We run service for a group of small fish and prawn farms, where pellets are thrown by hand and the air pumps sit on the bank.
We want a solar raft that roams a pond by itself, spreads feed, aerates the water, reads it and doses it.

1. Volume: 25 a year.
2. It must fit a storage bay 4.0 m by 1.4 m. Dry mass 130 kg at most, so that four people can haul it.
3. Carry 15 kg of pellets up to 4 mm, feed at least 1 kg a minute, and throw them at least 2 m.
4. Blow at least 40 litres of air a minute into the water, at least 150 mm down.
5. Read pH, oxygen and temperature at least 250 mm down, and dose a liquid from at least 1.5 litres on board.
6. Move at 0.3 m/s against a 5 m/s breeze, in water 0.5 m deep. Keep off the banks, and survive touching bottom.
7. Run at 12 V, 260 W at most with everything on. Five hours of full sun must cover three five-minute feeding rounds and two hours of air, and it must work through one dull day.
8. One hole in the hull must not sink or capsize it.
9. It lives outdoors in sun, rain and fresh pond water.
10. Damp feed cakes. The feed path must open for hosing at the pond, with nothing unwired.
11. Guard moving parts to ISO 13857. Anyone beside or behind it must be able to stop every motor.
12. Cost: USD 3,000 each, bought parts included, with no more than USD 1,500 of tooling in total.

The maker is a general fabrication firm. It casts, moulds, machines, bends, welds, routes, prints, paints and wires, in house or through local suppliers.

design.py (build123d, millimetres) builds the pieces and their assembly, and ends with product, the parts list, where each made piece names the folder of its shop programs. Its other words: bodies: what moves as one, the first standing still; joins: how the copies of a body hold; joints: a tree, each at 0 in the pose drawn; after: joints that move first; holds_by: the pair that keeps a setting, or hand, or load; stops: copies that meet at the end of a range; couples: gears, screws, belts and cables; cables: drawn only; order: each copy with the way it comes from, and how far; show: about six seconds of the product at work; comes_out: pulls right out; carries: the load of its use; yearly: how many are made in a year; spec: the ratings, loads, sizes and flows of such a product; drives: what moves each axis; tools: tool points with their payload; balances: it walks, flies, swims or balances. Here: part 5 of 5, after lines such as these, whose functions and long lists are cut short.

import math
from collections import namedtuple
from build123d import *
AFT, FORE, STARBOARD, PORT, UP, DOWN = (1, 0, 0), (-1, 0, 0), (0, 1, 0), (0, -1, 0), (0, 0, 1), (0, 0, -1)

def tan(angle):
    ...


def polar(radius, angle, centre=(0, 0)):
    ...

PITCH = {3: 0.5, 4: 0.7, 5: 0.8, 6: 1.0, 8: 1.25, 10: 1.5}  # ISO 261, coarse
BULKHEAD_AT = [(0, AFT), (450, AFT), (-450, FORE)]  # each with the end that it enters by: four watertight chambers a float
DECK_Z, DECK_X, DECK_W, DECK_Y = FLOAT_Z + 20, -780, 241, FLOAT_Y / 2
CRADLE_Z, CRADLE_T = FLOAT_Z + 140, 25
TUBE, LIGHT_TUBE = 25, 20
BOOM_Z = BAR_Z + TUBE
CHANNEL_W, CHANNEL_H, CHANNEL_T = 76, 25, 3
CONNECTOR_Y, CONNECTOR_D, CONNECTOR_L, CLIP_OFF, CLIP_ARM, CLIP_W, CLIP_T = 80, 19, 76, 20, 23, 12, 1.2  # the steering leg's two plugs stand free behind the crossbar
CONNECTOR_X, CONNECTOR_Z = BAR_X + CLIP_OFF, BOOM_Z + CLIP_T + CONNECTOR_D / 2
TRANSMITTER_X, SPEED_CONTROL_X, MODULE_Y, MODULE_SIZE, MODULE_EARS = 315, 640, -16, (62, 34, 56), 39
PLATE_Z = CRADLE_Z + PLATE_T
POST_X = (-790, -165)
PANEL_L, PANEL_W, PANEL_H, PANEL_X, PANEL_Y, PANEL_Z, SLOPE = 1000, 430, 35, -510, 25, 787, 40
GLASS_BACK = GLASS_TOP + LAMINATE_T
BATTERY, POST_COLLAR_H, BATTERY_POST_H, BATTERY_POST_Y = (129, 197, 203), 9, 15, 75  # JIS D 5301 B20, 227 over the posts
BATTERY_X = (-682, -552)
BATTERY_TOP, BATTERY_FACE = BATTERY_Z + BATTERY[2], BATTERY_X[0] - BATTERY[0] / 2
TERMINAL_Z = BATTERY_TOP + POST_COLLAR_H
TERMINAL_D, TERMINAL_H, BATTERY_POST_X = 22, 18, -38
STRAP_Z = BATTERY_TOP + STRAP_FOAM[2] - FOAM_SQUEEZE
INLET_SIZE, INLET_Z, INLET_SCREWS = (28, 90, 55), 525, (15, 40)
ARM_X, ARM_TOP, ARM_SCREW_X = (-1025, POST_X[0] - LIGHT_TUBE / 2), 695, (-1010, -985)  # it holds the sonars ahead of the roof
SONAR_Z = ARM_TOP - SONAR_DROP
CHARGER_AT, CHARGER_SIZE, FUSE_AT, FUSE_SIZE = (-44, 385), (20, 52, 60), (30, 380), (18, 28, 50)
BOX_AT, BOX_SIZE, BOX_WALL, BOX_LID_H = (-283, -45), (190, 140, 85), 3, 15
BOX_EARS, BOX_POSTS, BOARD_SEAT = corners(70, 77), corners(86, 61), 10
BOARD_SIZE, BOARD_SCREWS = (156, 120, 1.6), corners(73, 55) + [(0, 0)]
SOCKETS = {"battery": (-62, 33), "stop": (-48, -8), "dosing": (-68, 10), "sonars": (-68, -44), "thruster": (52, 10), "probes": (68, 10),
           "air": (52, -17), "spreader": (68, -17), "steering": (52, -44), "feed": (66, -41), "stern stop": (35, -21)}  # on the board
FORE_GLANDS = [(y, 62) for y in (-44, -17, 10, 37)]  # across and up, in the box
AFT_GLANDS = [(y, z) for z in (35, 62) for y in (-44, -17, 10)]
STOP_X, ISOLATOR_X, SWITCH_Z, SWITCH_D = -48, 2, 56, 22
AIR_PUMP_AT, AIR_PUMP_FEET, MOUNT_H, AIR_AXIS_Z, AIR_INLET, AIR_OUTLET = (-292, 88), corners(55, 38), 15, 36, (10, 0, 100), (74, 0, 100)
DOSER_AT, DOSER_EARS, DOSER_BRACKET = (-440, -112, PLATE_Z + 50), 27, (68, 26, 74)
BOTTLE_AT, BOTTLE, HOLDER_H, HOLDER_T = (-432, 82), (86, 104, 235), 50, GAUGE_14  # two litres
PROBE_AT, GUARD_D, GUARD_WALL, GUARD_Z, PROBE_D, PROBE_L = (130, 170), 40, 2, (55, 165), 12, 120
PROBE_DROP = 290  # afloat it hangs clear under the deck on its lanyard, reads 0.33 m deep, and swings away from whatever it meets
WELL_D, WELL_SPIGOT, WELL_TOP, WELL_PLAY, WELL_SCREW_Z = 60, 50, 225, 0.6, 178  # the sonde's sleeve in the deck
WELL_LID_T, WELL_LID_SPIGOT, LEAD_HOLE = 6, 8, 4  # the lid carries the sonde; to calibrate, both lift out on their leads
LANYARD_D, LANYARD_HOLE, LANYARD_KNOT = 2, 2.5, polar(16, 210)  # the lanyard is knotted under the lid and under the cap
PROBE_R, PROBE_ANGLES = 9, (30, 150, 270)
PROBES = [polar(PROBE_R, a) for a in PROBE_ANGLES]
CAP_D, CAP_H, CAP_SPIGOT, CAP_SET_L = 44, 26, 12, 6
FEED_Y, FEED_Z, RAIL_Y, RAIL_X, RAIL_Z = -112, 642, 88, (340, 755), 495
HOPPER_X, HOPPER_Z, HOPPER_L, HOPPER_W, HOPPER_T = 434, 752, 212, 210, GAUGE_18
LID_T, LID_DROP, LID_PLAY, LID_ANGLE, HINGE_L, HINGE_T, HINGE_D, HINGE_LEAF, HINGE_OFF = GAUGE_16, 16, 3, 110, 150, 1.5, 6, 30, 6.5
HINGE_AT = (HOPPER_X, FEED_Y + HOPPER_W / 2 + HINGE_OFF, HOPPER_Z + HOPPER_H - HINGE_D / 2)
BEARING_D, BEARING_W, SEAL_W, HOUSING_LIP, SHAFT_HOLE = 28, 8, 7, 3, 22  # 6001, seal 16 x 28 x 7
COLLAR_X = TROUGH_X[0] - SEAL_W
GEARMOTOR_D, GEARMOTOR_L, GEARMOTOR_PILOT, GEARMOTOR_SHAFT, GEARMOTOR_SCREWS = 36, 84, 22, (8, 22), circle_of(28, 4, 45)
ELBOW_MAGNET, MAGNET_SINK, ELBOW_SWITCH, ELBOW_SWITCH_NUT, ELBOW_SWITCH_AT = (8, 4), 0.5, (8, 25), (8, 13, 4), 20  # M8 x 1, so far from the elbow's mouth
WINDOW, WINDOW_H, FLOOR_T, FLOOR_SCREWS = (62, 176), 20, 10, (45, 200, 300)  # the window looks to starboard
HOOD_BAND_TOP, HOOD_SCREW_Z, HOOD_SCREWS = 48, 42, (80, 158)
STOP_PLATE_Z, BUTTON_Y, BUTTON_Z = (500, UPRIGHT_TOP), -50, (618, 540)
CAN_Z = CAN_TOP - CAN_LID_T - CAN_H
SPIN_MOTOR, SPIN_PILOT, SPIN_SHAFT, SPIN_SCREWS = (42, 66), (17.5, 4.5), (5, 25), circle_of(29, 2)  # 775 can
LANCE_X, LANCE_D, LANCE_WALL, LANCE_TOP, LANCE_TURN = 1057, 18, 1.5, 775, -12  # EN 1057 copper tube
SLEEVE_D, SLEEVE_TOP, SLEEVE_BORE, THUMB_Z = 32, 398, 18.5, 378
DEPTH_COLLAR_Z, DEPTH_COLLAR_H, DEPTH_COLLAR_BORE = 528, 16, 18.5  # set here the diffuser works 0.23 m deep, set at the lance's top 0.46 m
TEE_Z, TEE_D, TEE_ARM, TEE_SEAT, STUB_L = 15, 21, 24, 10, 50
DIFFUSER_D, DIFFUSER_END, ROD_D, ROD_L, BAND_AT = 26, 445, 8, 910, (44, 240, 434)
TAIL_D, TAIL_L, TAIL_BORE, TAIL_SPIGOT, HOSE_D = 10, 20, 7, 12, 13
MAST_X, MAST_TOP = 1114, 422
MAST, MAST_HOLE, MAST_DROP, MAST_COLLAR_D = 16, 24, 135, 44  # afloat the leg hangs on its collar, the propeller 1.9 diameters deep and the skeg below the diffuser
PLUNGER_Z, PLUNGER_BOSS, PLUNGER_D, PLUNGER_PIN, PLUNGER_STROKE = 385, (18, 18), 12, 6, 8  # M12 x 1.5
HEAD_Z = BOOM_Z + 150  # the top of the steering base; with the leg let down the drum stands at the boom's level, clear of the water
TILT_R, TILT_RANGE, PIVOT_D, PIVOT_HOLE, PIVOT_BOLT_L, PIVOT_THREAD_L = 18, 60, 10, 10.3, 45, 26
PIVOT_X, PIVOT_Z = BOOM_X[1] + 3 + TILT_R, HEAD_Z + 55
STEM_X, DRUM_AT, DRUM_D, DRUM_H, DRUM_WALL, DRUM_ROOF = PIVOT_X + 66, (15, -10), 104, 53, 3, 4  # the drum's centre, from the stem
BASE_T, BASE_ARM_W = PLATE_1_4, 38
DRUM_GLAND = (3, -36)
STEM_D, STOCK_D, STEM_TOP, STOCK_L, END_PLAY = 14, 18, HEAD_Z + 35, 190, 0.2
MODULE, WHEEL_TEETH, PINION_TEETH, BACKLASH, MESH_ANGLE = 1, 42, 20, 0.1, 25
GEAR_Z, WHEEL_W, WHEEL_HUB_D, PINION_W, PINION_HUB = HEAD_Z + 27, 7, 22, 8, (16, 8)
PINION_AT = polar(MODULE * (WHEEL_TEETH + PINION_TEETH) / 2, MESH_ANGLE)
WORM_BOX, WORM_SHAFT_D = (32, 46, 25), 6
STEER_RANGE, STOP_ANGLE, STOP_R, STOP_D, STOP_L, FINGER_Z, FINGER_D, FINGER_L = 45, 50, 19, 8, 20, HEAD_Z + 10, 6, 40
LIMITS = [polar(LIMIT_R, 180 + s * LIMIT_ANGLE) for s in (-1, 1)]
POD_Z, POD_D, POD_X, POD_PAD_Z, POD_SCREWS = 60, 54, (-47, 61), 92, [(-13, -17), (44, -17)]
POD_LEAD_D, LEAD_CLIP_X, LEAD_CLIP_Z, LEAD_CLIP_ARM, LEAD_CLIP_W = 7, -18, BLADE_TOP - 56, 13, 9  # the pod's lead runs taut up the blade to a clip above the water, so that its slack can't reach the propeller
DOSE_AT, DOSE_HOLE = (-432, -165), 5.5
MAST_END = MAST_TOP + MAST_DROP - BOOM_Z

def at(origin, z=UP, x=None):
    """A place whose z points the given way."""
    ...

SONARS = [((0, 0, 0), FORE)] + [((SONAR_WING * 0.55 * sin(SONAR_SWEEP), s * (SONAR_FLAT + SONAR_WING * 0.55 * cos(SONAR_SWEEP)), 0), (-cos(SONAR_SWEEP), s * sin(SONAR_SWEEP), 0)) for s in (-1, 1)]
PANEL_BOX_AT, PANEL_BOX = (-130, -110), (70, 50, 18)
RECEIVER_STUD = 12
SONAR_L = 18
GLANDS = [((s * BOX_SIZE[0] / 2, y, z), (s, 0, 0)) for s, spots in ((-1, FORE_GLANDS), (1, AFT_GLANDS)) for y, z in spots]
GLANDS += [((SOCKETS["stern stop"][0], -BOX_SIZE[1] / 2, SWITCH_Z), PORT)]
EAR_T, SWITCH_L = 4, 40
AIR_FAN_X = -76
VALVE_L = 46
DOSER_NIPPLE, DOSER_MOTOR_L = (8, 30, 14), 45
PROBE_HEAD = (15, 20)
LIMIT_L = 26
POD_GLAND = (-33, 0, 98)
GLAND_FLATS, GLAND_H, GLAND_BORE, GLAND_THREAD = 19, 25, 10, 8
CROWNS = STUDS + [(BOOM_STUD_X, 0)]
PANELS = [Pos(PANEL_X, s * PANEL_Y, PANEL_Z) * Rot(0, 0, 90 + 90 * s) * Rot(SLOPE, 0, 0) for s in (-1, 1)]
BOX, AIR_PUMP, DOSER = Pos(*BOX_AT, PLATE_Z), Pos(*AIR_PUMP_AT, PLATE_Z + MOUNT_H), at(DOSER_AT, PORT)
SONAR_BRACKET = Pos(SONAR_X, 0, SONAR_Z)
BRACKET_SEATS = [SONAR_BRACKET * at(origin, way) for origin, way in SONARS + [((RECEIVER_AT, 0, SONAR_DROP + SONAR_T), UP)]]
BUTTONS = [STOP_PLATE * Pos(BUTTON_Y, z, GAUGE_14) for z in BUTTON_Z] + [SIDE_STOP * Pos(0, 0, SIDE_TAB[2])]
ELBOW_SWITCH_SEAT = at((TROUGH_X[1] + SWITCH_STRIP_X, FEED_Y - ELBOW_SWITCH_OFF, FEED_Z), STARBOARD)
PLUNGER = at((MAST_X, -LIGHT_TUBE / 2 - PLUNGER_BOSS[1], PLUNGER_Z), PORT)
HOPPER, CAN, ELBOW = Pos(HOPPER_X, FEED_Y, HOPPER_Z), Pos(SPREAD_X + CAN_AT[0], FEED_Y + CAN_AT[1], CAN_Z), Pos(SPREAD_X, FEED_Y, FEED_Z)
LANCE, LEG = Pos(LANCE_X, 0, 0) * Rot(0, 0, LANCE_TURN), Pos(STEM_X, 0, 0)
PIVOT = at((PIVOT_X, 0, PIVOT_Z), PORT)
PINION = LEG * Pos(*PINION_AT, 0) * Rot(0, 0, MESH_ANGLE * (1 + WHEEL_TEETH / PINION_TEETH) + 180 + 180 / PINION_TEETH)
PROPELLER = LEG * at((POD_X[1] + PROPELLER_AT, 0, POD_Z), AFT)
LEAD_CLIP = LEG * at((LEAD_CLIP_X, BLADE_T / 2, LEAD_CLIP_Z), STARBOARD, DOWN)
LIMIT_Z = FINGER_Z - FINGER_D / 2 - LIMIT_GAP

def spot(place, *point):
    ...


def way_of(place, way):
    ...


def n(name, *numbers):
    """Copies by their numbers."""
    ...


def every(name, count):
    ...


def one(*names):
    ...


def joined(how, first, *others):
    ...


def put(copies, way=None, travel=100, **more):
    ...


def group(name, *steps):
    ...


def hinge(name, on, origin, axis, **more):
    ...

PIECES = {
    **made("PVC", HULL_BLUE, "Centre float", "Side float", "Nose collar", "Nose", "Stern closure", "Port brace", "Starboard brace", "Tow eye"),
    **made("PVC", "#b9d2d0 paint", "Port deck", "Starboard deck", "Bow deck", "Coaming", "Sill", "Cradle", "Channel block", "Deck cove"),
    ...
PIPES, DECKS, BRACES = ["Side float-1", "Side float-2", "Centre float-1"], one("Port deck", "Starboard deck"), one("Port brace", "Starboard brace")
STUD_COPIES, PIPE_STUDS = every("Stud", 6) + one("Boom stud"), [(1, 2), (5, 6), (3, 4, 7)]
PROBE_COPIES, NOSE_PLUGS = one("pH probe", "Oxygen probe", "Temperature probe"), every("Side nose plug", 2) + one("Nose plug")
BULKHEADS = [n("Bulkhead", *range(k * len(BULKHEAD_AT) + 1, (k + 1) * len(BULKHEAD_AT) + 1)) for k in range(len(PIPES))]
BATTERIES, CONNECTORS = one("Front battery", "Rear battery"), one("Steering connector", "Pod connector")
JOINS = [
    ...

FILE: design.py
    *joined("weld", "Trough front-1", "Trough-1", "Housing ring-1", "Trough flange-1"), *joined("weld", "Trough back-1", "Trough-1", "Barrel-1", "Trough flange-2", "Switch strip-1"),
    *([f"Hopper half-{k}", f"Hopper flange-{k}", "weld"] for k in (1, 2)),
    *joined("weld", "Hopper half-2", "Hopper half-1", "Hinge leaf-1"), *joined("weld", "Hopper grid-1", *every("Hopper half", 2)), ["Hopper lid-1", "Hinge flap-1", "weld"],
    *joined("press", "Bearing housing-1", *every("Bearing outer ring", 2), "Lip seal-1", "Coupling sleeve-1"),  # the rings are a push fit in H7, shut in by the lip and the seal
    *joined("press", "Screw shaft-1", *every("Bearing inner ring", 2), *every("Cross pin", 2)),
    ["Spreader lid-1", "Spreader can-1", "weld"], ["Spreader lid-1", "Elbow seal-1", "glue"], ["Elbow-1", "Elbow magnet-1", "glue"], *joined("weld", "Sleeve shoe-1", "Lance sleeve-1", "Mast sleeve-1"), ["Mast sleeve-1", "Plunger boss-1", "weld"],
    ["Spreader floor-1", "Spreader seal-1", "press"],
    *joined("solder", "Tee-1", "Lance-1", *every("Diffuser stub", 2)), ["Lance-1", "Hose tail-1", "solder"],
    *(j for k, tail in enumerate(one("Non-return valve", "Hose tail"), 1) for j in ([f"Hose end-{k}", tail, "press"], [f"Hose end-{k}", f"Hose clip-{k}", "clamp"])),
    *(j for k in (1, 2) for j in joined("press", f"Diffuser hose-{k}", f"Diffuser stub-{k}", f"Diffuser bung-{k}") + joined("tie", f"Diffuser hose-{k}", *n("Band", 3 * k - 2, 3 * k - 1, 3 * k))),
    *joined("tie", "Diffuser rod-1", *every("Band", 6)),  # each band is drawn tight round hose and rod and locked in its buckle
    ["Mast-1", "Tilt horn-1", "weld"], ["Tilt cheek-1", "Tilt pin-1", "weld"],  # the pin slides in the other cheek, so that the fork can close on the washers
    *joined("weld", "Steering base-1", "Neck-1", *every("Tilt cheek", 2), *every("Stop pin", 2)), *joined("press", "Neck-1", *every("Stem bush", 2)),
    ["Stem-1", "Blade-1", "weld"], ["Stem-1", "Stop finger-1", "press"], ["Stem-1", "Magnet-1", "glue"],
    ["Spinner-1", "Spinner insert-1", "press"],  # the knurled insert is melted in
]

def float_steps(k):
    """One float, closed on the bench; its studs go in from the ends and up through the crown."""
    studs = PIPE_STUDS[k - 1]
    return group(f"float {k}", put(PIPES[k - 1]), *(put(bulkhead, end, 1100) for bulkhead, (_, end) in zip(BULKHEADS[k - 1], BULKHEAD_AT)),
                 *(step for j in studs for step in (group(f"stud {j}", put(f"Backing plate-{j}"), put(STUD_COPIES[j - 1], UP, 20)),
                                                    put(f"@stud {j}", path=[[0, 0, -150], [math.copysign(700, CROWNS[j - 1][0]), 0, 0]]))),
                 put(f"Nose collar-{k}", FORE), put(f"Nose-{k}", FORE), put(NOSE_PLUGS[k - 1], FORE), put(f"Stern closure-{k}", AFT), put(f"Drain plug-{k}", AFT))


def panel_steps(k):
    """One module; its upper screws come in from the gable, its lower ones from under the eave."""
    place, pair, side = PANELS[k - 1], (2 * k - 1, 2 * k), 2 * k - 3
    clear = list(Vector(way_of(place, DOWN)) * 14)
    upper, lower = [clear, [0, 40 * side, -40 * tan(SLOPE)], [0, 0, -110], [-1000, 0, 0]], [clear, [0, 0, -40], [0, 600 * side, 0]]
    return [put([f"Panel {part}-{k}" for part in ("frame", "seal", "laminate", "cells", "junction box")], way_of(place, UP), 100),
            put(n("Panel washer", *pair), path=upper), put(n("Panel screw", *pair), path=upper),
            put(n("Panel washer", *(j + 4 for j in pair)), path=lower), put(n("Pad screw", *pair), path=lower)]


DIFFUSER_WAYS = [way_of(LANCE, way) for way in (PORT, STARBOARD)]
ORDER = [
    float_steps(3), put("@float 3"), put(DECKS, UP, 200),
    float_steps(1), put("@float 1", PORT, 200), float_steps(2), put("@float 2", STARBOARD, 200),
    put(every("Bow deck", 2), UP, 200), put(BRACES, UP, 200), put(every("Coaming", 2) + every("Sill", 2), UP, 200), put(every("Deck cove", 4), UP, 200),
    put(every("Cradle", 3) + every("Channel block", 2) + one("Tow eye"), UP), put("Probe sleeve-1", UP, 150),
    put(every("Saddle", 7), UP, 150), put(every("Crossbar", 2) + one("Boom packer"), UP, 150), put(every("Crush sleeve", 7), UP, 120),
    group("sleeves", put("Sleeve shoe-1"), put(one("Lance sleeve", "Mast sleeve"), UP), put("Plunger boss-1", PORT, 30)),
    group("boom", put("Boom-1"), put("@sleeves", UP), put(every("Shoe bolt", 4), UP, 160), put(every("Shoe nut", 4), DOWN, 30)), put("@boom", UP, 150),
    put(every("Stud washer", 7), UP, 120), put(every("Stud nut", 7), UP, 120),
    *(step for k, copy in enumerate(CONNECTORS, 1) for step in (group(f"connector {k}", put(copy), put(f"Connector clip-{k}", FORE, 40)), put(f"@connector {k}", UP, 50))),
    put(every("Clip screw", 2), UP, 50), put(every("Clip nut", 2), DOWN, 20),
    put("Cable channel-1", UP), put(every("Channel screw", 4), UP), put(one("Probe transmitter", "Speed control"), UP), put(every("Module screw", 4), UP),

    group("plate", put("Equipment plate-1"), put(one("Battery tray", "Doser bracket", "Bottle holder"), UP)), put("@plate", UP, 150),
    group("roof", put("Ridge-1"), put(every("Rafter", 4), DOWN), put(every("Panel pad", 4), UP, 30), put(one("Front post", "Rear post"), DOWN), put(every("Post foot", 2), DOWN, 30), put("Sonar arm-1", FORE, 60)),
    put("@roof", UP, 150), put(n("Cradle bolt", 1, 2), path=[[0, 0, 40], [-200, 0, 0]]), put(n("Cradle bolt", 3, 4), UP, 60),
    put(one("Dosing pump", "Dosing pump rotor"), PORT), put(every("Doser screw", 2), PORT, 40), put(every("Doser nut", 2), STARBOARD, 20),
    put(every("Rubber mount", 4), UP, 40), put(one("Air pump", "Air pump rotor"), UP, 150), put(every("Air pump screw", 4), UP, 130), put("Non-return valve-1", AFT, 40), put("Air inlet filter-1", FORE, 40),
    put("Hose end-1", AFT, 20), put("Hose clip-1", AFT, 20),
    group("control box", put("Control box-1"), put("Controller board-1", UP), put(every("Board screw", 5), UP),
          *(step for numbers, way in ((range(1, 5), FORE), (range(5, 11), AFT), ([11], PORT)) for step in (put(n("Box gland", *numbers), way, 30), put(n("Gland nut", *numbers), -Vector(way), 20))),
          put(one("Stop button", "Isolator"), PORT, 60), put(every("Switch nut", 2), STARBOARD, 45), put("Control box lid-1", UP, 30), put(every("Box lid screw", 4), UP, 40)),
    put("@control box", path=[[0, 0, 20], [0, -400, 0]]), put(every("Box screw", 4), UP, 130),
    put("Charge inlet-1", AFT, 40), put(n("Post screw", 2, 3), FORE, 50),
    group("sonars", put("Sonar bracket-1"), *(step for k, (copy, seat) in enumerate(zip(every("Sonar", 3) + one("Position receiver"), BRACKET_SEATS), 1)
                                              for step in (put(copy, way_of(seat, UP), 30), put(f"Sonar nut-{k}", way_of(seat, DOWN), 18)))),
    put("@sonars", FORE, 120), put(every("Bracket screw", 2), DOWN, 40), put(every("Bracket nut", 2), UP, 20),
    *panel_steps(1), *panel_steps(2),
    # Batteries, strap and bottle go in and out with the modules on: the strap up and aft under the roof, the others sideways, down into the well beside the centre float, and aft.
    *(put(battery, path=[[0, 0, 0.5], [0, -226, 0], [0, 0, -100], [0, -25, 0], [800, 0, 0], [0, 0, 900]]) for battery in BATTERIES),
    put("Tray gate-1", PORT, 60), put(every("Gate screw", 2), UP, 80), put(one("Charge controller", "Main fuse"), FORE, 400),
    group("strap", put("Battery strap-1"), put("Strap foam-1", DOWN, 20)), put("@strap", path=[[0, 0, 6], [35, 0, 0], [0, 0, 130], [0, 30, 0], [750, 0, 0], [0, 700, 0]]),
    put("Strap screw-1", path=[[0, 0, 100], [0, -600, 0]]), put("Post screw-1", FORE, 50), put("Post nut-1", AFT, 30), put(every("Plus terminal", 2) + every("Minus terminal", 2), UP, 30),
    put("Additive bottle-1", path=[[0, 0, HOLDER_H], [0, 111, 0], [0, 0, -145], [470, 0, 0], [0, 0, 900]]),
    group("probes", put("Probe guard-1"), put("Probe cap-1", UP, 30), put(PROBE_COPIES, UP, 150), *(put(f"Probe set screw-{k}", (*polar(1, a), 0), 20) for k, a in enumerate(PROBE_ANGLES, 1))),
    put("@probes", UP, 200), put("Thumb screw-2", STARBOARD, 30), put("Sleeve lid-1", UP, 30),

    group("trough", put("Trough-1"), put("Trough front-1", FORE), put("Trough back-1", AFT), put(one("Housing ring", "Trough flange"), FORE), put(["Barrel-1", "Trough flange-2", "Switch strip-1"], AFT)),
    group("screw bearing", put("Bearing housing-1"), put(n("Bearing outer ring", 2) + n("Bearing inner ring", 2), AFT, 40), put(one("Bearing outer ring", "Bearing inner ring"), AFT, 40),
          put("Screw shaft-1", AFT, 60), put("Lip seal-1", AFT, 70), put("Coupling-1", FORE, 40), put(every("Cross pin", 2), UP, 50), put("Tie rod-1", AFT, 30)),
    group("feed motor", put("Motor mount-1"), put(one("Feed motor", "Feed motor shaft"), FORE, 70), put(every("Feed motor screw", 4), AFT, 30)),
    group("can", put("Spreader lid-1"), put("Spreader can-1", DOWN, 30), put("Elbow seal-1", UP, 30), put("Feed funnel-1", DOWN, 90), put("Spreader hood-1", (*polar(1, sum(WINDOW) / 2), 0), 60),
          *(put(f"Hood screw-{k}", (*polar(1, a), 0), 30) for k, a in enumerate(HOOD_SCREWS, 1))),
    group("stop plate", put("Stop plate-1"), put(["Stop button-2", "Reset button-1"], AFT, 60), put(n("Switch nut", 3, 4), FORE, 45)),
    group("spinner", put("Spreader floor-1"), put(one("Spreader motor", "Spreader motor shaft"), DOWN, 40), put(every("Spreader motor screw", 2), UP, 30), put("Spreader seal-1", UP, 30),
          put("Spinner-1", UP, 30), put("Spinner insert-1", STARBOARD, 60), put("Spinner set screw-1", STARBOARD, 60)),
    group("hopper", put("Hopper half-1"), put("Hopper half-2", STARBOARD, 250), put("Hopper grid-1", DOWN, 80), put("Hopper flange-1", FORE, 30), put("Hopper flange-2", AFT, 30),
          put(one("Hinge leaf", "Hinge flap"), STARBOARD, 30),
          put("Lid catch-1", UP, 50), put(every("Catch screw", 2), PORT, 20), put(every("Catch nut", 2), STARBOARD, 20), put("Hopper lid-1", UP, 50)),
    group("feeder", put("Stand rail-1"), put(every("Stand rung", 3), STARBOARD, 30), put("Stand rail-2", STARBOARD, 30), put(every("Stand leg", 2), DOWN, 30), put(every("Stand stay", 2), STARBOARD, 30),
          put(every("Leg pad", 2) + every("Stay pad", 2), DOWN, 30), put(every("Upright", 2), AFT, 30), put("Stop tab-1", STARBOARD, 30), put(one("Trough prop", "Trough pillar"), UP, 30), put("@trough", UP, 100), put("Elbow switch-1", PORT, 30), put("Elbow switch nut-1", PORT, 30),
          put("@screw bearing", FORE, 330), put("Coupling sleeve-1", FORE, 60), put(every("Standoff", 3), FORE, 60), put("@feed motor", FORE, 40), put(every("Mount screw", 3), FORE, 100), put("Coupling set screw-1", UP, 30),
          put("@can", path=[[0, 0, 3], [-12, 0, 0], [0, -300, 0]]), put(every("Spreader bolt", 2), FORE, 20), put("@stop plate", AFT, 60), put(every("Spreader nut", 2), AFT, 20),
          put("Stop button-3", STARBOARD, 60), put("Switch nut-5", PORT, 45),
          put(every("Hopper gasket", 2), UP, 30), put("@hopper", UP, 50), put(every("Hopper bolt", 4), DOWN, 30), put(every("Hopper nut", 4), UP, 30)),
    put("@feeder", UP, 300), put(every("Foot washer", 4), DOWN, 30), put(every("Foot bolt", 4), DOWN, 40),
    # The feed path opens for cleaning with all else in place: the elbow slides aft and lifts away, the screw draws out through the stop plate's notch,
    # the trough is hosed out through the barrel, and the spinner drops between the rails.
    put("Feed screw-1", AFT, 460), put("Tie washer-1", AFT, 30), put("Tie nut-1", AFT, 30), put("Outlet liner-1", AFT, 60),
    group("elbow", put("Elbow-1"), put("Down pipe-1", DOWN, 30), put("Pipe screw-1", PORT, 20), put("Elbow magnet-1", PORT, 20)), put("@elbow", path=[[48, 0, 0], [0, 0, 150]]), put("Elbow screw-1", STARBOARD, 30),
    put("@spinner", path=[[0, 0, -90], [0, -700, 0]]), *(put(f"Can screw-{k}", (*polar(1, a), 0), 20) for k, a in enumerate(FLOOR_SCREWS, 1)),

    group("lance", put("Tee-1"), put("Lance-1", UP, 30), put("Hose tail-1", UP, 30), *(put(f"Diffuser stub-{k}", way, 30) for k, way in enumerate(DIFFUSER_WAYS, 1)),
          *(put(f"Diffuser {part}-{k}", way, 60) for part in ("hose", "bung") for k, way in enumerate(DIFFUSER_WAYS, 1)), put("Diffuser rod-1", way_of(LANCE, AFT), 30), put(every("Band", 6), in_place="tied")),
    put("@lance", DOWN, 800), put("Depth collar-1", UP, 300), put("Collar set screw-1", way_of(LANCE, FORE), 20), put("Thumb screw-1", FORE, 30), put("Hose end-2", UP, 20), put("Hose clip-2", UP, 20),
    group("leg", put("Stem-1"), put("Blade-1", DOWN, STOCK_L), put("Magnet-1", UP, 10), put(one("Pod", "Pod shaft"), DOWN, 30), put(every("Pod screw", 2), UP, 30), put("Propeller guard-1", AFT, 140),
          put(every("Guard screw", 3), AFT, 50), put("Shear pin-1", path=[[0, 0, 20], [50, 0, 0]]), put("Propeller-1", AFT, 50), put("Propeller nut-1", AFT, 30),
          put("Lead clip-1", STARBOARD, 20), put("Lead clip screw-1", STARBOARD, 20), put("Lead clip nut-1", PORT, 20)),
    group("drum", put("Drum-1"), put("Angle sensor-1", DOWN, 60), put(every("Sensor screw", 2), DOWN, 60)),
    group("mast", put("Mast-1"), put("Tilt horn-1", AFT, 30)),
    group("steering", put("Steering base-1"), put("Neck-1", DOWN, 30), put(every("Tilt cheek", 2) + every("Stop pin", 2), UP, 30), put("Tilt pin-1", PORT, 30),
          put("Stem bush-1", UP, 30), put("Stem O-ring-1", DOWN, 40), put("Stem bush-2", DOWN, 30),
          put(every("Limit switch", 2) + one("Drum gland"), DOWN, 30), put(every("Limit nut", 2), DOWN, 30),
          put(one("Steering motor", "Steering motor shaft"), UP, 30), put(every("Sealing washer", 4), DOWN, 60), put(every("Steering motor screw", 4), DOWN, 60),
          put("Steering pinion-1", UP, 30), put("Pinion set screw-1", way_of(PINION, AFT), 20), put("@leg", DOWN, 100), put("Steering wheel-1", UP, 50), put("Stop finger-1", FORE, 23),
          put("Drum gasket-1", UP, 60), put("@drum", UP, 60), put(every("Drum screw", 3), DOWN, 30),
          put("@mast", FORE, 60), put(every("Friction washer", 2), path=[[-10, 0, 10], [0, 0, 50]]), put("Pivot bolt-1", PORT, 60),
          *(put(copy, STARBOARD, 30) for copy in every("Disc spring", 4) + one("Pivot washer", "Pivot nut"))),
    put("@steering", path=[[0, 0, -MAST_END - 5], [200, 0, 0]]), put("Mast collar-1", UP, 30), put("Mast bolt-1", UP, 30), put(one("Plunger", "Plunger pin"), PORT, 40),
]


def laid(d, finish, *corners, on="hull"):
    """A cable along straight ways, bent round each corner."""
    spots = [Vector(p) for p in corners]
    ways = [(b - a).normalized() for a, b in zip(spots, spots[1:])]
    lengths = [(b - a).length for a, b in zip(spots, spots[1:])]
    turns = [0, *(tan(a.get_angle(b) / 2) for a, b in zip(ways, ways[1:])), 0]
    room = [0.98 * length / (a + b + 1e-9) for length, a, b in zip(lengths, turns, turns[1:])]
    through = [(spots[0], ways[0])]
    for k in range(1, len(ways)):
        reach = min(8 * d, room[k - 1], room[k]) * turns[k]
        if reach > 0.1:
            through += [(spots[k] - ways[k - 1] * reach, ways[k - 1]), (spots[k] + ways[k] * reach, ways[k])]
    through.append((spots[-1], ways[-1]))
    return {"d": d, "finish": finish, "through": [[on, list(p), list(way)] for p, way in through]}


def then(cable, *more):
    """The cable goes on to a moving body: (body, point, way)."""
    return {**cable, "through": cable["through"] + [[body, list(p), list(way)] for body, p, way in more]}


def spliced(cable, other):
    """One cable that is laid on two bodies, and hangs free between them."""
    return then(cable, *other["through"])


def in_box(x, y, z):
    return spot(BOX, x, y, z)


def fore_gland(k, out):
    """Straight out through that gland, to a corner so far from the wall."""
    return [in_box(-BOX_SIZE[0] / 2 - x, *FORE_GLANDS[k]) for x in (-GLAND_THREAD, GLAND_H, out)]


def aft_gland(k, out):
    return [in_box(BOX_SIZE[0] / 2 + x, *AFT_GLANDS[k]) for x in (-GLAND_THREAD, GLAND_H, out)]


def port_gland(out):
    x, y, z = GLANDS[-1][0]
    return [in_box(x, y - far, z) for far in (-GLAND_THREAD, GLAND_H, out)]


def plug(name, z, dy=0):
    """From the named socket up to that height in the box."""
    x, y = SOCKETS[name]
    return [in_box(x, y + dy, PLUG_Z), in_box(x, y + dy, z)]


def post(battery, side, dx=0, dy=0):
    """Port is plus."""
    return BATTERY_X[battery] + BATTERY_POST_X + dx, side * BATTERY_POST_Y + dy, POST_Z


def on_face(centre, size, dy, z=None):
    """On the top of a module on the front battery, or in line with it at height z."""
    return BATTERY_FACE - size[0] / 2 + 1.5, centre[0] + dy, z or centre[1] + size[2] / 2


def behind_sonar(k, far, dz=0):
    return spot(SONAR_BRACKET * at(*SONARS[k]) * Pos(0, 0, -SONAR_L - far), 0, 0, 0)[:2] + (SONAR_Z + dz,)


def behind_button(k, dy):
    """Straight out of a button on the stand, to a corner."""
    return [spot(BUTTONS[k], dy, 0, -SWITCH_L - far) for far in (0, 14)]


def at_connector(side, end):
    """Straight out of a connector on the crossbar, to a corner."""
    return [(CONNECTOR_X + end * (CONNECTOR_L / 2 + far), side * CONNECTOR_Y, CONNECTOR_Z) for far in (0, 40)]


def under_leg(x, y, z):
    return STEM_X + x, y, HEAD_Z + z


def over_well(x, y, z):
    return PROBE_AT[0] + x, PROBE_AT[1] + y, z


RED, BLACK, ORANGE, WHITE, GREY, CLEAR_TUBE = "#b82018 rubber", "black rubber", "#d2641e rubber", "white rubber", "#a9b0ad rubber", "#d8dcd4 rubber"
PLUG_Z, POST_Z, POST_R, XT60 = BOARD_SEAT + BOARD_SIZE[2] + 2, TERMINAL_Z + BATTERY_POST_H / 2, TERMINAL_D / 2, 3.6
SWITCH_Y, HIGH, LOW = SWITCH_L - BOX_SIZE[1] / 2, AFT_GLANDS[-1][1], AFT_GLANDS[0][1]
LANE_Z, MODULE_Z, BOOM_LANE_Z = CRADLE_Z + 16, CRADLE_Z + CHANNEL_T + MODULE_SIZE[2], BOOM_Z + 20
PANEL_OUT = [[spot(place, *PANEL_BOX_AT, -GLASS_BACK - PANEL_BOX[2] - far) for far in (0, 40)] for place in PANELS]
NIPPLES = [spot(DOSER, s * DOSER_NIPPLE[0], *DOSER_NIPPLE[1:]) for s in (-1, 1)]
VALVE_TIP, BOTTLE_TOP = spot(AIR_PUMP, AIR_OUTLET[0] + VALVE_L, *AIR_OUTLET[1:]), PLATE_Z + HOLDER_T + BOTTLE[2] + 20
GX, GY = DRUM_GLAND
INLET_X, RECEIVER_OUT = POST_X[0] + (LIGHT_TUBE + INLET_SIZE[0]) / 2, [spot(BRACKET_SEATS[3], 0, 0, -RECEIVER_STUD - far) for far in (0, 12)]
PROBE_TOP, LOOP_Z = GUARD_Z[1] + CAP_H + PROBE_HEAD[1], PIVOT_Z - 20  # the leg's cables arch up beside its pivot, so they reach at both heights and at full tilt

# Rails:
#   17 V   two solar modules in parallel, 4 A, to the charge controller; from there 14 V, 5 A through the 10 A fuse to the batteries
#   14 V   a shore charger, 5 A, from the charge inlet through the same fuse
#   12 V   two batteries in parallel, 70 Ah: main fuse 40 A, isolator, board J1; 4 mm2, 22 A with everything running
#   12 V   motors, behind relay K1 (30 A): F2 20 A for the thruster, F3 15 A for the rest, and behind that F4 3 A for the spreader
#   12 V   logic, F1 2 A: both converters, the limit switches and the stop loop; it stays on at a stop
#   5 V    U1, 1 A: sonars, position receiver and probe transmitter.  3.3 V: U5, 0.5 A: controller U4, angle sensor, Hall encoder, RS-485 driver U2
# Stop loop: the button on the box (J3), the two on the stand and the elbow's switch (J13), then relay K2's own contact feed the coils of K2 and K1. A stop drops both until the
#   reset button (J13) is pressed. The controller reads the loop (IO22), clears its outputs, and waits for a new start.
# Energy: the sun gives 16 Ah a day, for 3 Ah of logic, 4 Ah of feeding rounds (three of 5 minutes) and 9 Ah of air (2.7 hours, when the oxygen is low).
#   The batteries' 35 Ah above 12.0 V bridge two dull days, or a night of air. At 12.2 V the raft makes for its landing; at 12.0 V the controller drops K1.
# Loads:
#   pod motor 12.5 A, 20 A at peak    speed control 40 A in the cable channel; J2 and J4, thruster cable, then pod cable and its connector
#   steering motor 0.6 A, 0.7 A       H-bridge U3, whose current limit (R21) holds a blocked leg to the drive's peak torque; J5, steering cable and its connector, with the angle sensor (IO36) and both limit switches (IO13, IO4)
#   feed motor 2.5 A, 4 A             MOSFET Q5, whose shunt (IO34) finds a jam; J6 on doubled pins, white cable, with its Hall encoder (IO14)
#   air pump 3.3 A, 6.5 A             MOSFET Q2; J7, its own cable
#   spreader motor 2 A, 6 A           MOSFET Q3, whose shunt (IO32) finds a jam and stops the feed screw too; J8, orange cable
#   dosing pump 0.4 A, 1 A            MOSFET Q4; J9, its own cable
#   three sonars, position receiver   RS-485; J10 with TVS array D8, one chain
#   pH, oxygen and temperature probe  a lead each to the transmitter; RS-485; J11 with TVS array D9, probe cable
CABLES = [
    # the modules to the charge controller, and that to its fuse and the front battery's minus
    *(laid(4, ORANGE, *out, (-700 + 25 * k, -62 + 10 * k, 520), on_face(CHARGER_AT, CHARGER_SIZE, -18 + 10 * k, 510), on_face(CHARGER_AT, CHARGER_SIZE, -18 + 10 * k)) for k, out in enumerate(PANEL_OUT)),
    laid(3, RED, on_face(FUSE_AT, FUSE_SIZE, CHARGER_AT[0] - FUSE_AT[0] + CHARGER_SIZE[1] / 2, FUSE_AT[1]), on_face(FUSE_AT, FUSE_SIZE, -FUSE_SIZE[1] / 2, FUSE_AT[1])),
    laid(3, BLACK, on_face(CHARGER_AT, CHARGER_SIZE, 16), on_face(CHARGER_AT, CHARGER_SIZE, 16, STRAP_Z + 12), (post(0, 1)[0], -20, STRAP_Z + 12), (post(0, 1)[0], 24, STRAP_Z + 12), post(0, 1, 0, -30), post(0, 1, 0, -POST_R)),
    # the charge inlet to the same fuse and post
    laid(3, RED, (INLET_X, 36, INLET_Z), (INLET_X, 36, 490), on_face(FUSE_AT, FUSE_SIZE, 32, 450), on_face(FUSE_AT, FUSE_SIZE, 32, FUSE_AT[1]), on_face(FUSE_AT, FUSE_SIZE, FUSE_SIZE[1] / 2, FUSE_AT[1])),
    laid(3, BLACK, (INLET_X, INLET_SIZE[1] / 2, 535), (INLET_X, BATTERY_POST_Y, 535), (*post(0, 1)[:2], 535), (*post(0, 1)[:2], TERMINAL_Z + TERMINAL_H)),
    # the batteries in parallel
    *(laid(5, finish, post(0, s, POST_R), post(0, s, 32), Vector(post(0, s, 65)) + Vector(0, 0, 14), post(1, s, -32), post(1, s, -POST_R)) for s, finish in ((-1, RED), (1, BLACK))),
    # plus: post, main fuse, isolator, board
    laid(5, RED, (*post(0, -1)[:2], TERMINAL_Z + TERMINAL_H), Vector(post(0, -1)) + Vector(0, 0, 36), (-725, 0, 531), on_face(FUSE_AT, FUSE_SIZE, -6, 510), on_face(FUSE_AT, FUSE_SIZE, -6)),
    laid(5, RED, on_face(FUSE_AT, FUSE_SIZE, 6), on_face(FUSE_AT, FUSE_SIZE, 6, BATTERY_TOP), on_face(FUSE_AT, FUSE_SIZE, 6, 514), (-424, -62, 514), *fore_gland(1, 46)[::-1],
         in_box(-70, FORE_GLANDS[1][0], HIGH), in_box(-35, -8, HIGH), in_box(ISOLATOR_X - 4, -8, HIGH), in_box(ISOLATOR_X - 4, SWITCH_Y, HIGH - 2)),
    laid(5, RED, in_box(ISOLATOR_X + 4, SWITCH_Y, SWITCH_Z - 2), in_box(ISOLATOR_X + 4, SOCKETS["battery"][1] - XT60, SWITCH_Z - 2), *plug("battery", SWITCH_Z - 2, -XT60)[::-1]),
    # minus
    laid(5, BLACK, post(1, 1, POST_R), post(1, 1, 40), (-480, -8, 504), (-424, -8, 504), *fore_gland(3, 46)[::-1], *plug("battery", HIGH, XT60)[::-1]),
    # the stop button on the box; the two on the stand, the reset button and the elbow's switch
    *(laid(2, finish, in_box(STOP_X + dx, SWITCH_Y, SWITCH_Z - 4), *(Vector(p) + Vector(dx, 0, 0) for p in plug("stop", SWITCH_Z - 4)[::-1])) for dx, finish in ((-1.25, RED), (1.25, BLACK))),
    laid(4, BLACK, *plug("stern stop", SWITCH_Z), *port_gland(55), (-120, -150, 300), (-40, -112, 196), (384, -112, 196), *behind_button(2, 4)[::-1]),
    laid(4, BLACK, *behind_button(2, -4), (416, -112, 196), (640, -112, 196), (708, FEED_Y + BUTTON_Y + 4, 300), *behind_button(1, 4)[::-1]),
    laid(3, BLACK, *behind_button(1, -4), *behind_button(0, -4)[::-1]),
    laid(3, BLACK, *(spot(ELBOW_SWITCH_SEAT, 0, 0, -ELBOW_SWITCH[1] - far) for far in (0, 14)), (680, -180, 636), *behind_button(0, 4)[::-1]),
    # sonars and position receiver
    laid(4, BLACK, *plug("sonars", HIGH), *fore_gland(0, 42), (-420, -80, 600), (-740, -14, ARM_TOP - 14), (-970, -14, ARM_TOP - 14), behind_sonar(1, 40, -4), behind_sonar(1, 0, -4)),
    laid(3, BLACK, behind_sonar(1, 0, 4), behind_sonar(1, 20, 4), behind_sonar(0, 22, 4), behind_sonar(0, 0, 4)),
    laid(3, BLACK, behind_sonar(0, 0, -4), behind_sonar(0, 22, -4), behind_sonar(2, 20, -4), behind_sonar(2, 0, -4)),
    laid(3, BLACK, behind_sonar(2, 0, 4), behind_sonar(2, 20, 4), *RECEIVER_OUT[::-1]),
    # dosing pump, and its tubes from the bottle and to the pond
    laid(4, BLACK, *plug("dosing", HIGH), *fore_gland(2, 62), spot(DOSER, 0, 10, -DOSER_MOTOR_L)),
    laid(5, CLEAR_TUBE, (*BOTTLE_AT, BOTTLE_TOP), (*BOTTLE_AT, BOTTLE_TOP + 40), (*NIPPLES[0][:2], BOTTLE_TOP + 40), NIPPLES[0]),
    laid(5, CLEAR_TUBE, NIPPLES[1], (*NIPPLES[1][:2], 380), (*DOSE_AT, 380), (*DOSE_AT, DECK_Z - 40)),
    # air pump, and the hose to the lance
    laid(5, BLACK, *plug("air", HIGH), *aft_gland(4, 48), (-140, -62, 392), (-210, -50, 392), (AIR_PUMP_AT[0] - 60, AIR_PUMP_AT[1], 392), spot(AIR_PUMP, -60, 0, AIR_AXIS_Z + 28)),
    then(laid(HOSE_D, GREY, VALVE_TIP, (-110, VALVE_TIP[1], VALVE_TIP[2]), (-90, -80, 415), (40, -170, 360), (170, -260, 195), (410, -295, 178), (600, -268, 218), (690, -170, 268), (795, -80, 345),
              (788, -55, 560), (850, -35, 660)), ("lance", (LANCE_X - 46, 0, LANCE_TOP + TAIL_L + 46), AFT), ("lance", (LANCE_X, 0, LANCE_TOP + TAIL_L), DOWN)),
    # feed and spreader motors: loose over the centre float and up the stand
    laid(5, WHITE, *plug("feed", LOW), *aft_gland(0, 50), (-40, -95, 222), (200, -100, 212), (322, -172, 250), (326, -172, 490), (270, -148, 555), (192, FEED_Y, 585), (192, FEED_Y, FEED_Z - GEARMOTOR_D / 2 + 1)),
    laid(4, ORANGE, *plug("spreader", LOW), *aft_gland(1, 55), (-40, -66, 244), (90, -75, 240), (40, -190, 156), (-50, -230, 153), (-60, -160, 156), (130, -128, 180), (300, -72, 238), (560, -72, 240),
         spot(CAN, 0, 0, 330 - CAN_Z), spot(CAN, 0, 0, -SPIN_MOTOR[1])),
    # probes
    laid(4, BLACK, *plug("probes", LOW), *aft_gland(2, 55), (-60, MODULE_Y, LANE_Z), (TRANSMITTER_X - MODULE_SIZE[0] / 2, MODULE_Y, LANE_Z)),
    # their leads, a metre each, lie in a bight on the deck: enough to let the sonde down, or to lift it out and stand it in a beaker
    *(spliced(laid(3, BLACK, over_well(x, y, PROBE_TOP), over_well(x, y, PROBE_TOP + 2), on="probes"),
              laid(3, BLACK, over_well(x, y, WELL_TOP - WELL_LID_SPIGOT), over_well(x, y, WELL_TOP + 70 + d), over_well(-70 - d, 50, WELL_TOP + 60 + d), over_well(-100 - d, 90 + d, DECK_Z + 2), over_well(0, 150 + d, DECK_Z + 2), over_well(140 + d, 130 + d, DECK_Z + 2), over_well(170 + d, 10, DECK_Z + 12),
                   (TRANSMITTER_X + 3 * d, 50, MODULE_Z + 40), (TRANSMITTER_X + 3 * d, MODULE_Y, MODULE_Z + 40), (TRANSMITTER_X + 3 * d, MODULE_Y, MODULE_Z)))
      for (x, y), d in zip(PROBES, (0, -5, 5))),
    # the lanyard: its bight runs out through the lid as the sonde goes down
    then(laid(LANYARD_D, WHITE, over_well(*LANYARD_KNOT, WELL_TOP - WELL_LID_SPIGOT), over_well(*LANYARD_KNOT, WELL_TOP + 26), over_well(-42, -16, WELL_TOP + 26), over_well(-62, -12, DECK_Z + 2),
              over_well(-56, 16, DECK_Z + 2), over_well(-38, -4, WELL_TOP + 36), over_well(0, 0, WELL_TOP + 36), over_well(0, 0, WELL_TOP - WELL_LID_SPIGOT)),
         ("probes", over_well(0, 0, GUARD_Z[1] - CAP_SPIGOT), DOWN)),
    # thruster: to the speed control, and from there beside the boom, in a slack loop to the clip on the blade, and straight down to the pod
    laid(8, BLACK, *plug("thruster", HIGH), *aft_gland(5, 55), (-40, 8, LANE_Z), (540, 8, LANE_Z), (575, MODULE_Y, LANE_Z), (SPEED_CONTROL_X - MODULE_SIZE[0] / 2, MODULE_Y, LANE_Z)),
    laid(POD_LEAD_D, BLACK, (SPEED_CONTROL_X + MODULE_SIZE[0] / 2, MODULE_Y, BOOM_LANE_Z), (695, MODULE_Y, BOOM_LANE_Z), (730, 55, BOOM_LANE_Z + 6), *at_connector(1, -1)[::-1]),
    then(spliced(laid(POD_LEAD_D, BLACK, *at_connector(1, 1), (970, 46, CONNECTOR_Z), (1010, 46, CONNECTOR_Z)),
                 laid(POD_LEAD_D, BLACK, (1100, 70, LOOP_Z), (PIVOT_X, 80, LOOP_Z), (PIVOT_X, 80, HEAD_Z), on="tilt")),
         *(("steering", spot(LEAD_CLIP, s * LEAD_CLIP_W / 2, LEAD_CLIP_ARM, CLIP_T + POD_LEAD_D / 2), DOWN) for s in (-1, 1)),
         ("steering", (STEM_X + POD_GLAND[0], 0, POD_GLAND[2]), DOWN)),
    # steering: into the drum, where its cores part for the motor, the angle sensor and the limit switches
    laid(6, GREY, *plug("steering", HIGH), *aft_gland(3, 50), (-30, 20, LANE_Z + 22), (30, 21, LANE_Z), (695, 21, LANE_Z - 2), (730, -40, LANE_Z + 20), *at_connector(-1, -1)[::-1]),
    spliced(laid(6, GREY, *at_connector(-1, 1), (970, -46, CONNECTOR_Z), (1010, -46, CONNECTOR_Z)),
            laid(6, GREY, (1110, -80, PIVOT_Z - 10), (PIVOT_X, -90, PIVOT_Z - 10), (PIVOT_X + 10, -90, HEAD_Z - 60), under_leg(GX, GY - 1.5, -60), under_leg(GX, GY - 1.5, -GLAND_H - BASE_T), under_leg(GX, GY - 1.5, 6), on="tilt")),
    laid(2, RED, under_leg(GX + 1.2, GY - 1.5, 6), under_leg(GX + 1.2, GY - 1.5, 36), under_leg(PINION_AT[0], GY, 36), under_leg(PINION_AT[0], GY, WORM_BOX[2]), on="tilt"),
    laid(2, WHITE, under_leg(GX - 1.2, GY - 1.5, 6), under_leg(GX - 1.2, GY - 1.5, 22), under_leg(-30, -14, 38.5), under_leg(-26, 0, 39), under_leg(-10, 0, 39), on="tilt"),
    *(laid(2, BLACK, under_leg(x, y, LIMIT_Z - LIMIT_L - HEAD_Z), under_leg(x, y, z), *by, under_leg(GX - 1.2 * s, GY + 2.9, z), under_leg(GX - 1.2 * s, GY + 2.9, 6), on="tilt")
      for (x, y), s, z, by in zip(LIMITS, (-1, 1), (-48, -42), ([under_leg(-22, -18, -48)], []))),
]
LANCE_TRAVEL = (SLEEVE_TOP - DEPTH_COLLAR_Z, BOOM_Z - TEE_Z - TEE_ARM)  # afloat, the diffuser is let down below the float bottoms

product = {
    "name": "Solar pond raft: feeder, aerator and doser",
    "yearly": 25,
    "pieces": PIECES,
    "bodies": {
        "hull": ["Centre float-1"],
        "feed screw": one("Feed screw", "Screw shaft", "Coupling", "Coupling set screw", "Feed motor shaft", "Tie rod", "Tie washer", "Tie nut") + every("Cross pin", 2) + every("Bearing inner ring", 2),
        "spinner": one("Spinner", "Spinner insert", "Spinner set screw", "Spreader motor shaft"),
        "leg": one("Mast", "Mast collar", "Mast bolt", "Tilt horn"),
        "tilt": one("Steering base", "Tilt pin", "Pivot bolt", "Pivot washer", "Pivot nut", "Neck", "Stem O-ring", "Drum gland", "Steering motor", "Drum gasket", "Drum", "Angle sensor")
        + every("Tilt cheek", 2) + every("Friction washer", 2) + every("Disc spring", 4)
        + [copy for name, count in (("Stem bush", 2), ("Stop pin", 2), ("Limit switch", 2), ("Limit nut", 2), ("Sealing washer", 4), ("Steering motor screw", 4), ("Drum screw", 3), ("Sensor screw", 2)) for copy in every(name, count)],
        "plunger": one("Plunger pin"),
        "steering": one("Stem", "Blade", "Steering wheel", "Stop finger", "Magnet", "Pod", "Propeller guard", "Lead clip", "Lead clip screw", "Lead clip nut") + every("Pod screw", 2) + every("Guard screw", 3),
        "steering pinion": one("Steering pinion", "Pinion set screw", "Steering motor shaft"),
        "propeller": one("Propeller", "Pod shaft", "Shear pin", "Propeller nut"),
        "air pump": one("Air pump rotor"),
        "dosing pump": one("Dosing pump rotor"),
        "lid": one("Hopper lid", "Hinge flap"),
        "thumb screw": one("Thumb screw"),
        "probe screw": ["Thumb screw-2"],
        "probes": one("Probe guard", "Probe cap") + PROBE_COPIES + every("Probe set screw", 3),
        "lance": one("Lance", "Hose tail", "Depth collar", "Collar set screw", "Tee", "Diffuser rod") + ["Hose end-2", "Hose clip-2"] + every("Diffuser stub", 2) + every("Diffuser hose", 2) + every("Diffuser bung", 2) + every("Band", 6),
    },
    "joins": JOINS,

    "joints": [
        hinge("feed screw", "hull", (COLLAR_X - BEARING_W, FEED_Y, FEED_Z), FORE),
        hinge("spinner", "hull", CAN.position, DOWN),
        {"name": "plunger", "type": "slide", "on": "hull", "moves": "plunger", "at": list(PLUNGER.position), "axis": list(PORT), "range": [0, PLUNGER_STROKE], "holds_by": "hand"},
        {"name": "leg", "type": "slide", "on": "hull", "moves": "leg", "at": [MAST_X, 0, PLUNGER_Z], "axis": list(UP), "range": [-MAST_DROP, 0], "after": {"plunger": PLUNGER_STROKE},
         "holds_by": ["Plunger pin-1", "Mast-1"]},  # leg, lance and probes are let down afloat
        hinge("tilt", "leg", PIVOT.position, PORT, range=[0, TILT_RANGE], holds_by=["Friction washer-1", "Tilt horn-1"]),
        hinge("steering", "tilt", (STEM_X, 0, HEAD_Z), UP, range=[-STEER_RANGE, STEER_RANGE]),
        hinge("steering pinion", "tilt", spot(PINION, 0, 0, GEAR_Z), UP),
        hinge("propeller", "steering", PROPELLER.position, FORE),
        hinge("air pump", "hull", spot(AIR_PUMP, AIR_FAN_X, 0, AIR_AXIS_Z), AFT),
        hinge("dosing pump", "hull", DOSER_AT, PORT),
        hinge("lid", "hull", HINGE_AT, FORE, range=[0, LID_ANGLE], holds_by="hand"),  # shut, the magnetic catch holds it; open, it leans on its tail
        {"name": "thumb screw", "type": "screw", "on": "hull", "moves": "thumb screw", "at": [LANCE_X - SLEEVE_D / 2, 0, THUMB_Z], "axis": list(FORE), "pitch": PITCH[6], "range": [0, 2880], "comes_out": True},
        {"name": "lance", "type": "slide", "on": "hull", "moves": "lance", "at": [LANCE_X, 0, THUMB_Z], "axis": list(UP), "range": list(LANCE_TRAVEL), "after": {"thumb screw": 360},
         "holds_by": ["Thumb screw-1", "Lance-1"]},
        {"name": "probe screw", "type": "screw", "on": "hull", "moves": "probe screw", "at": [PROBE_AT[0], PROBE_AT[1] + WELL_D / 2, WELL_SCREW_Z], "axis": list(STARBOARD), "pitch": PITCH[6], "range": [0, 3960], "comes_out": True},
        {"name": "probes", "type": "cord", "on": "hull", "moves": "probes", "at": [*PROBE_AT, WELL_TOP - WELL_LID_SPIGOT], "axis": list(DOWN), "range": [0, PROBE_DROP], "after": {"probe screw": 360},
         "holds_by": ["Thumb screw-2", "Probe cap-1"]},
    ],
    "stops": [
        {"joint": "lid", "at": 0, "between": ["Hopper lid-1", "Hopper half-1"]},
        {"joint": "lid", "at": LID_ANGLE, "between": ["Hopper lid-1", "Hinge leaf-1"]},
        {"joint": "lance", "at": LANCE_TRAVEL[0], "between": ["Depth collar-1", "Lance sleeve-1"]},
        {"joint": "lance", "at": LANCE_TRAVEL[1], "between": ["Tee-1", "Boom-1"]},
        {"joint": "leg", "at": -MAST_DROP, "between": ["Mast collar-1", "Mast sleeve-1"]},
        {"joint": "leg", "at": 0, "between": ["Tilt horn-1", "Boom-1"]},
        {"joint": "tilt", "at": 0, "between": ["Steering base-1", "Tilt horn-1"]},
        {"joint": "tilt", "at": TILT_RANGE, "between": ["Tilt pin-1", "Tilt horn-1"]},
    ],
    "couples": [{"follows": "steering pinion", "drive": "steering", "ratio": -WHEEL_TEETH / PINION_TEETH, "between": ["Steering pinion-1", "Steering wheel-1"]}],
    "drives": [
        {"joint": "feed screw", "by": one("Feed motor", "Feed motor shaft"), "rated": 2.5, "peak": 4, "speed": 360},
        {"joint": "steering", "by": one("Steering motor", "Steering motor shaft"), "rated": 5, "peak": 6, "speed": 28},
        {"joint": "propeller", "by": one("Pod", "Pod shaft"), "rated": 0.5, "peak": 0.8, "speed": 13200},
        {"joint": "air pump", "by": one("Air pump", "Air pump rotor"), "rated": 0.1, "peak": 0.2, "speed": 16800},
        {"joint": "spinner", "by": one("Spreader motor", "Spreader motor shaft"), "rated": 0.06, "peak": 0.2, "speed": 15000},
        {"joint": "dosing pump", "by": one("Dosing pump", "Dosing pump rotor"), "rated": 0.1, "peak": 0.2, "speed": 600},
    ],
    "tools": [{"on": "Trough-1", "at": [HOPPER_X, FEED_Y, HOPPER_Z], "payload_kg": 15}],
    "carries": [{"on": ["Trough-1"], "newtons": 150}],
    "balances": True,  # it swims
    "cables": CABLES,
    "order": ORDER,
    "show": [
        {"move": {"thumb screw": 360, "probe screw": 360}, "seconds": 0.3},
        {"move": {"lid": LID_ANGLE, "lance": 80, "probes": 50, "tilt": TILT_RANGE}, "seconds": 0.8},
        {"move": {"lid": 0, "lance": 0, "probes": 0, "tilt": 0}, "seconds": 0.8},
        {"move": {"thumb screw": 0, "probe screw": 0, "propeller": 720, "air pump": 720}, "seconds": 0.5, "steady": True},
        {"move": {"steering": STEER_RANGE, "propeller": 2160, "air pump": 2160, "feed screw": 360, "spinner": 1440, "dosing pump": 360}, "seconds": 1.2, "steady": True},
        {"move": {"steering": -STEER_RANGE, "propeller": 4320, "air pump": 4320, "feed screw": 1080, "spinner": 3600, "dosing pump": 1080}, "seconds": 2, "steady": True},
        {"move": {"steering": 0, "propeller": 5760, "air pump": 5760, "feed screw": 1440, "spinner": 5040, "dosing pump": 1440}, "seconds": 1.2, "steady": True},
    ],
    "spec": {
        "grams": 101500,
        "size": [None, 1240, 1280], "volts": 12, "watts": 260,
        "loads": [{"on": "Pod-1", "newtons": 70, "way": list(FORE), "at": [STEM_X, 0, POD_Z]}, {"joint": "steering", "newton_metres": 6}, {"joint": "feed screw", "newton_metres": 4}],
        "mates": [["Motor mount-1", "PCD 28"]],
        "flows": [{"of": "air", "bar": 0.1, "in": list(spot(LANCE, 0, 0, LANCE_TOP + TAIL_L - 2)), "out": list(spot(LANCE, 0, BAND_AT[1], TEE_Z)), "bore": 6}],
    },
}
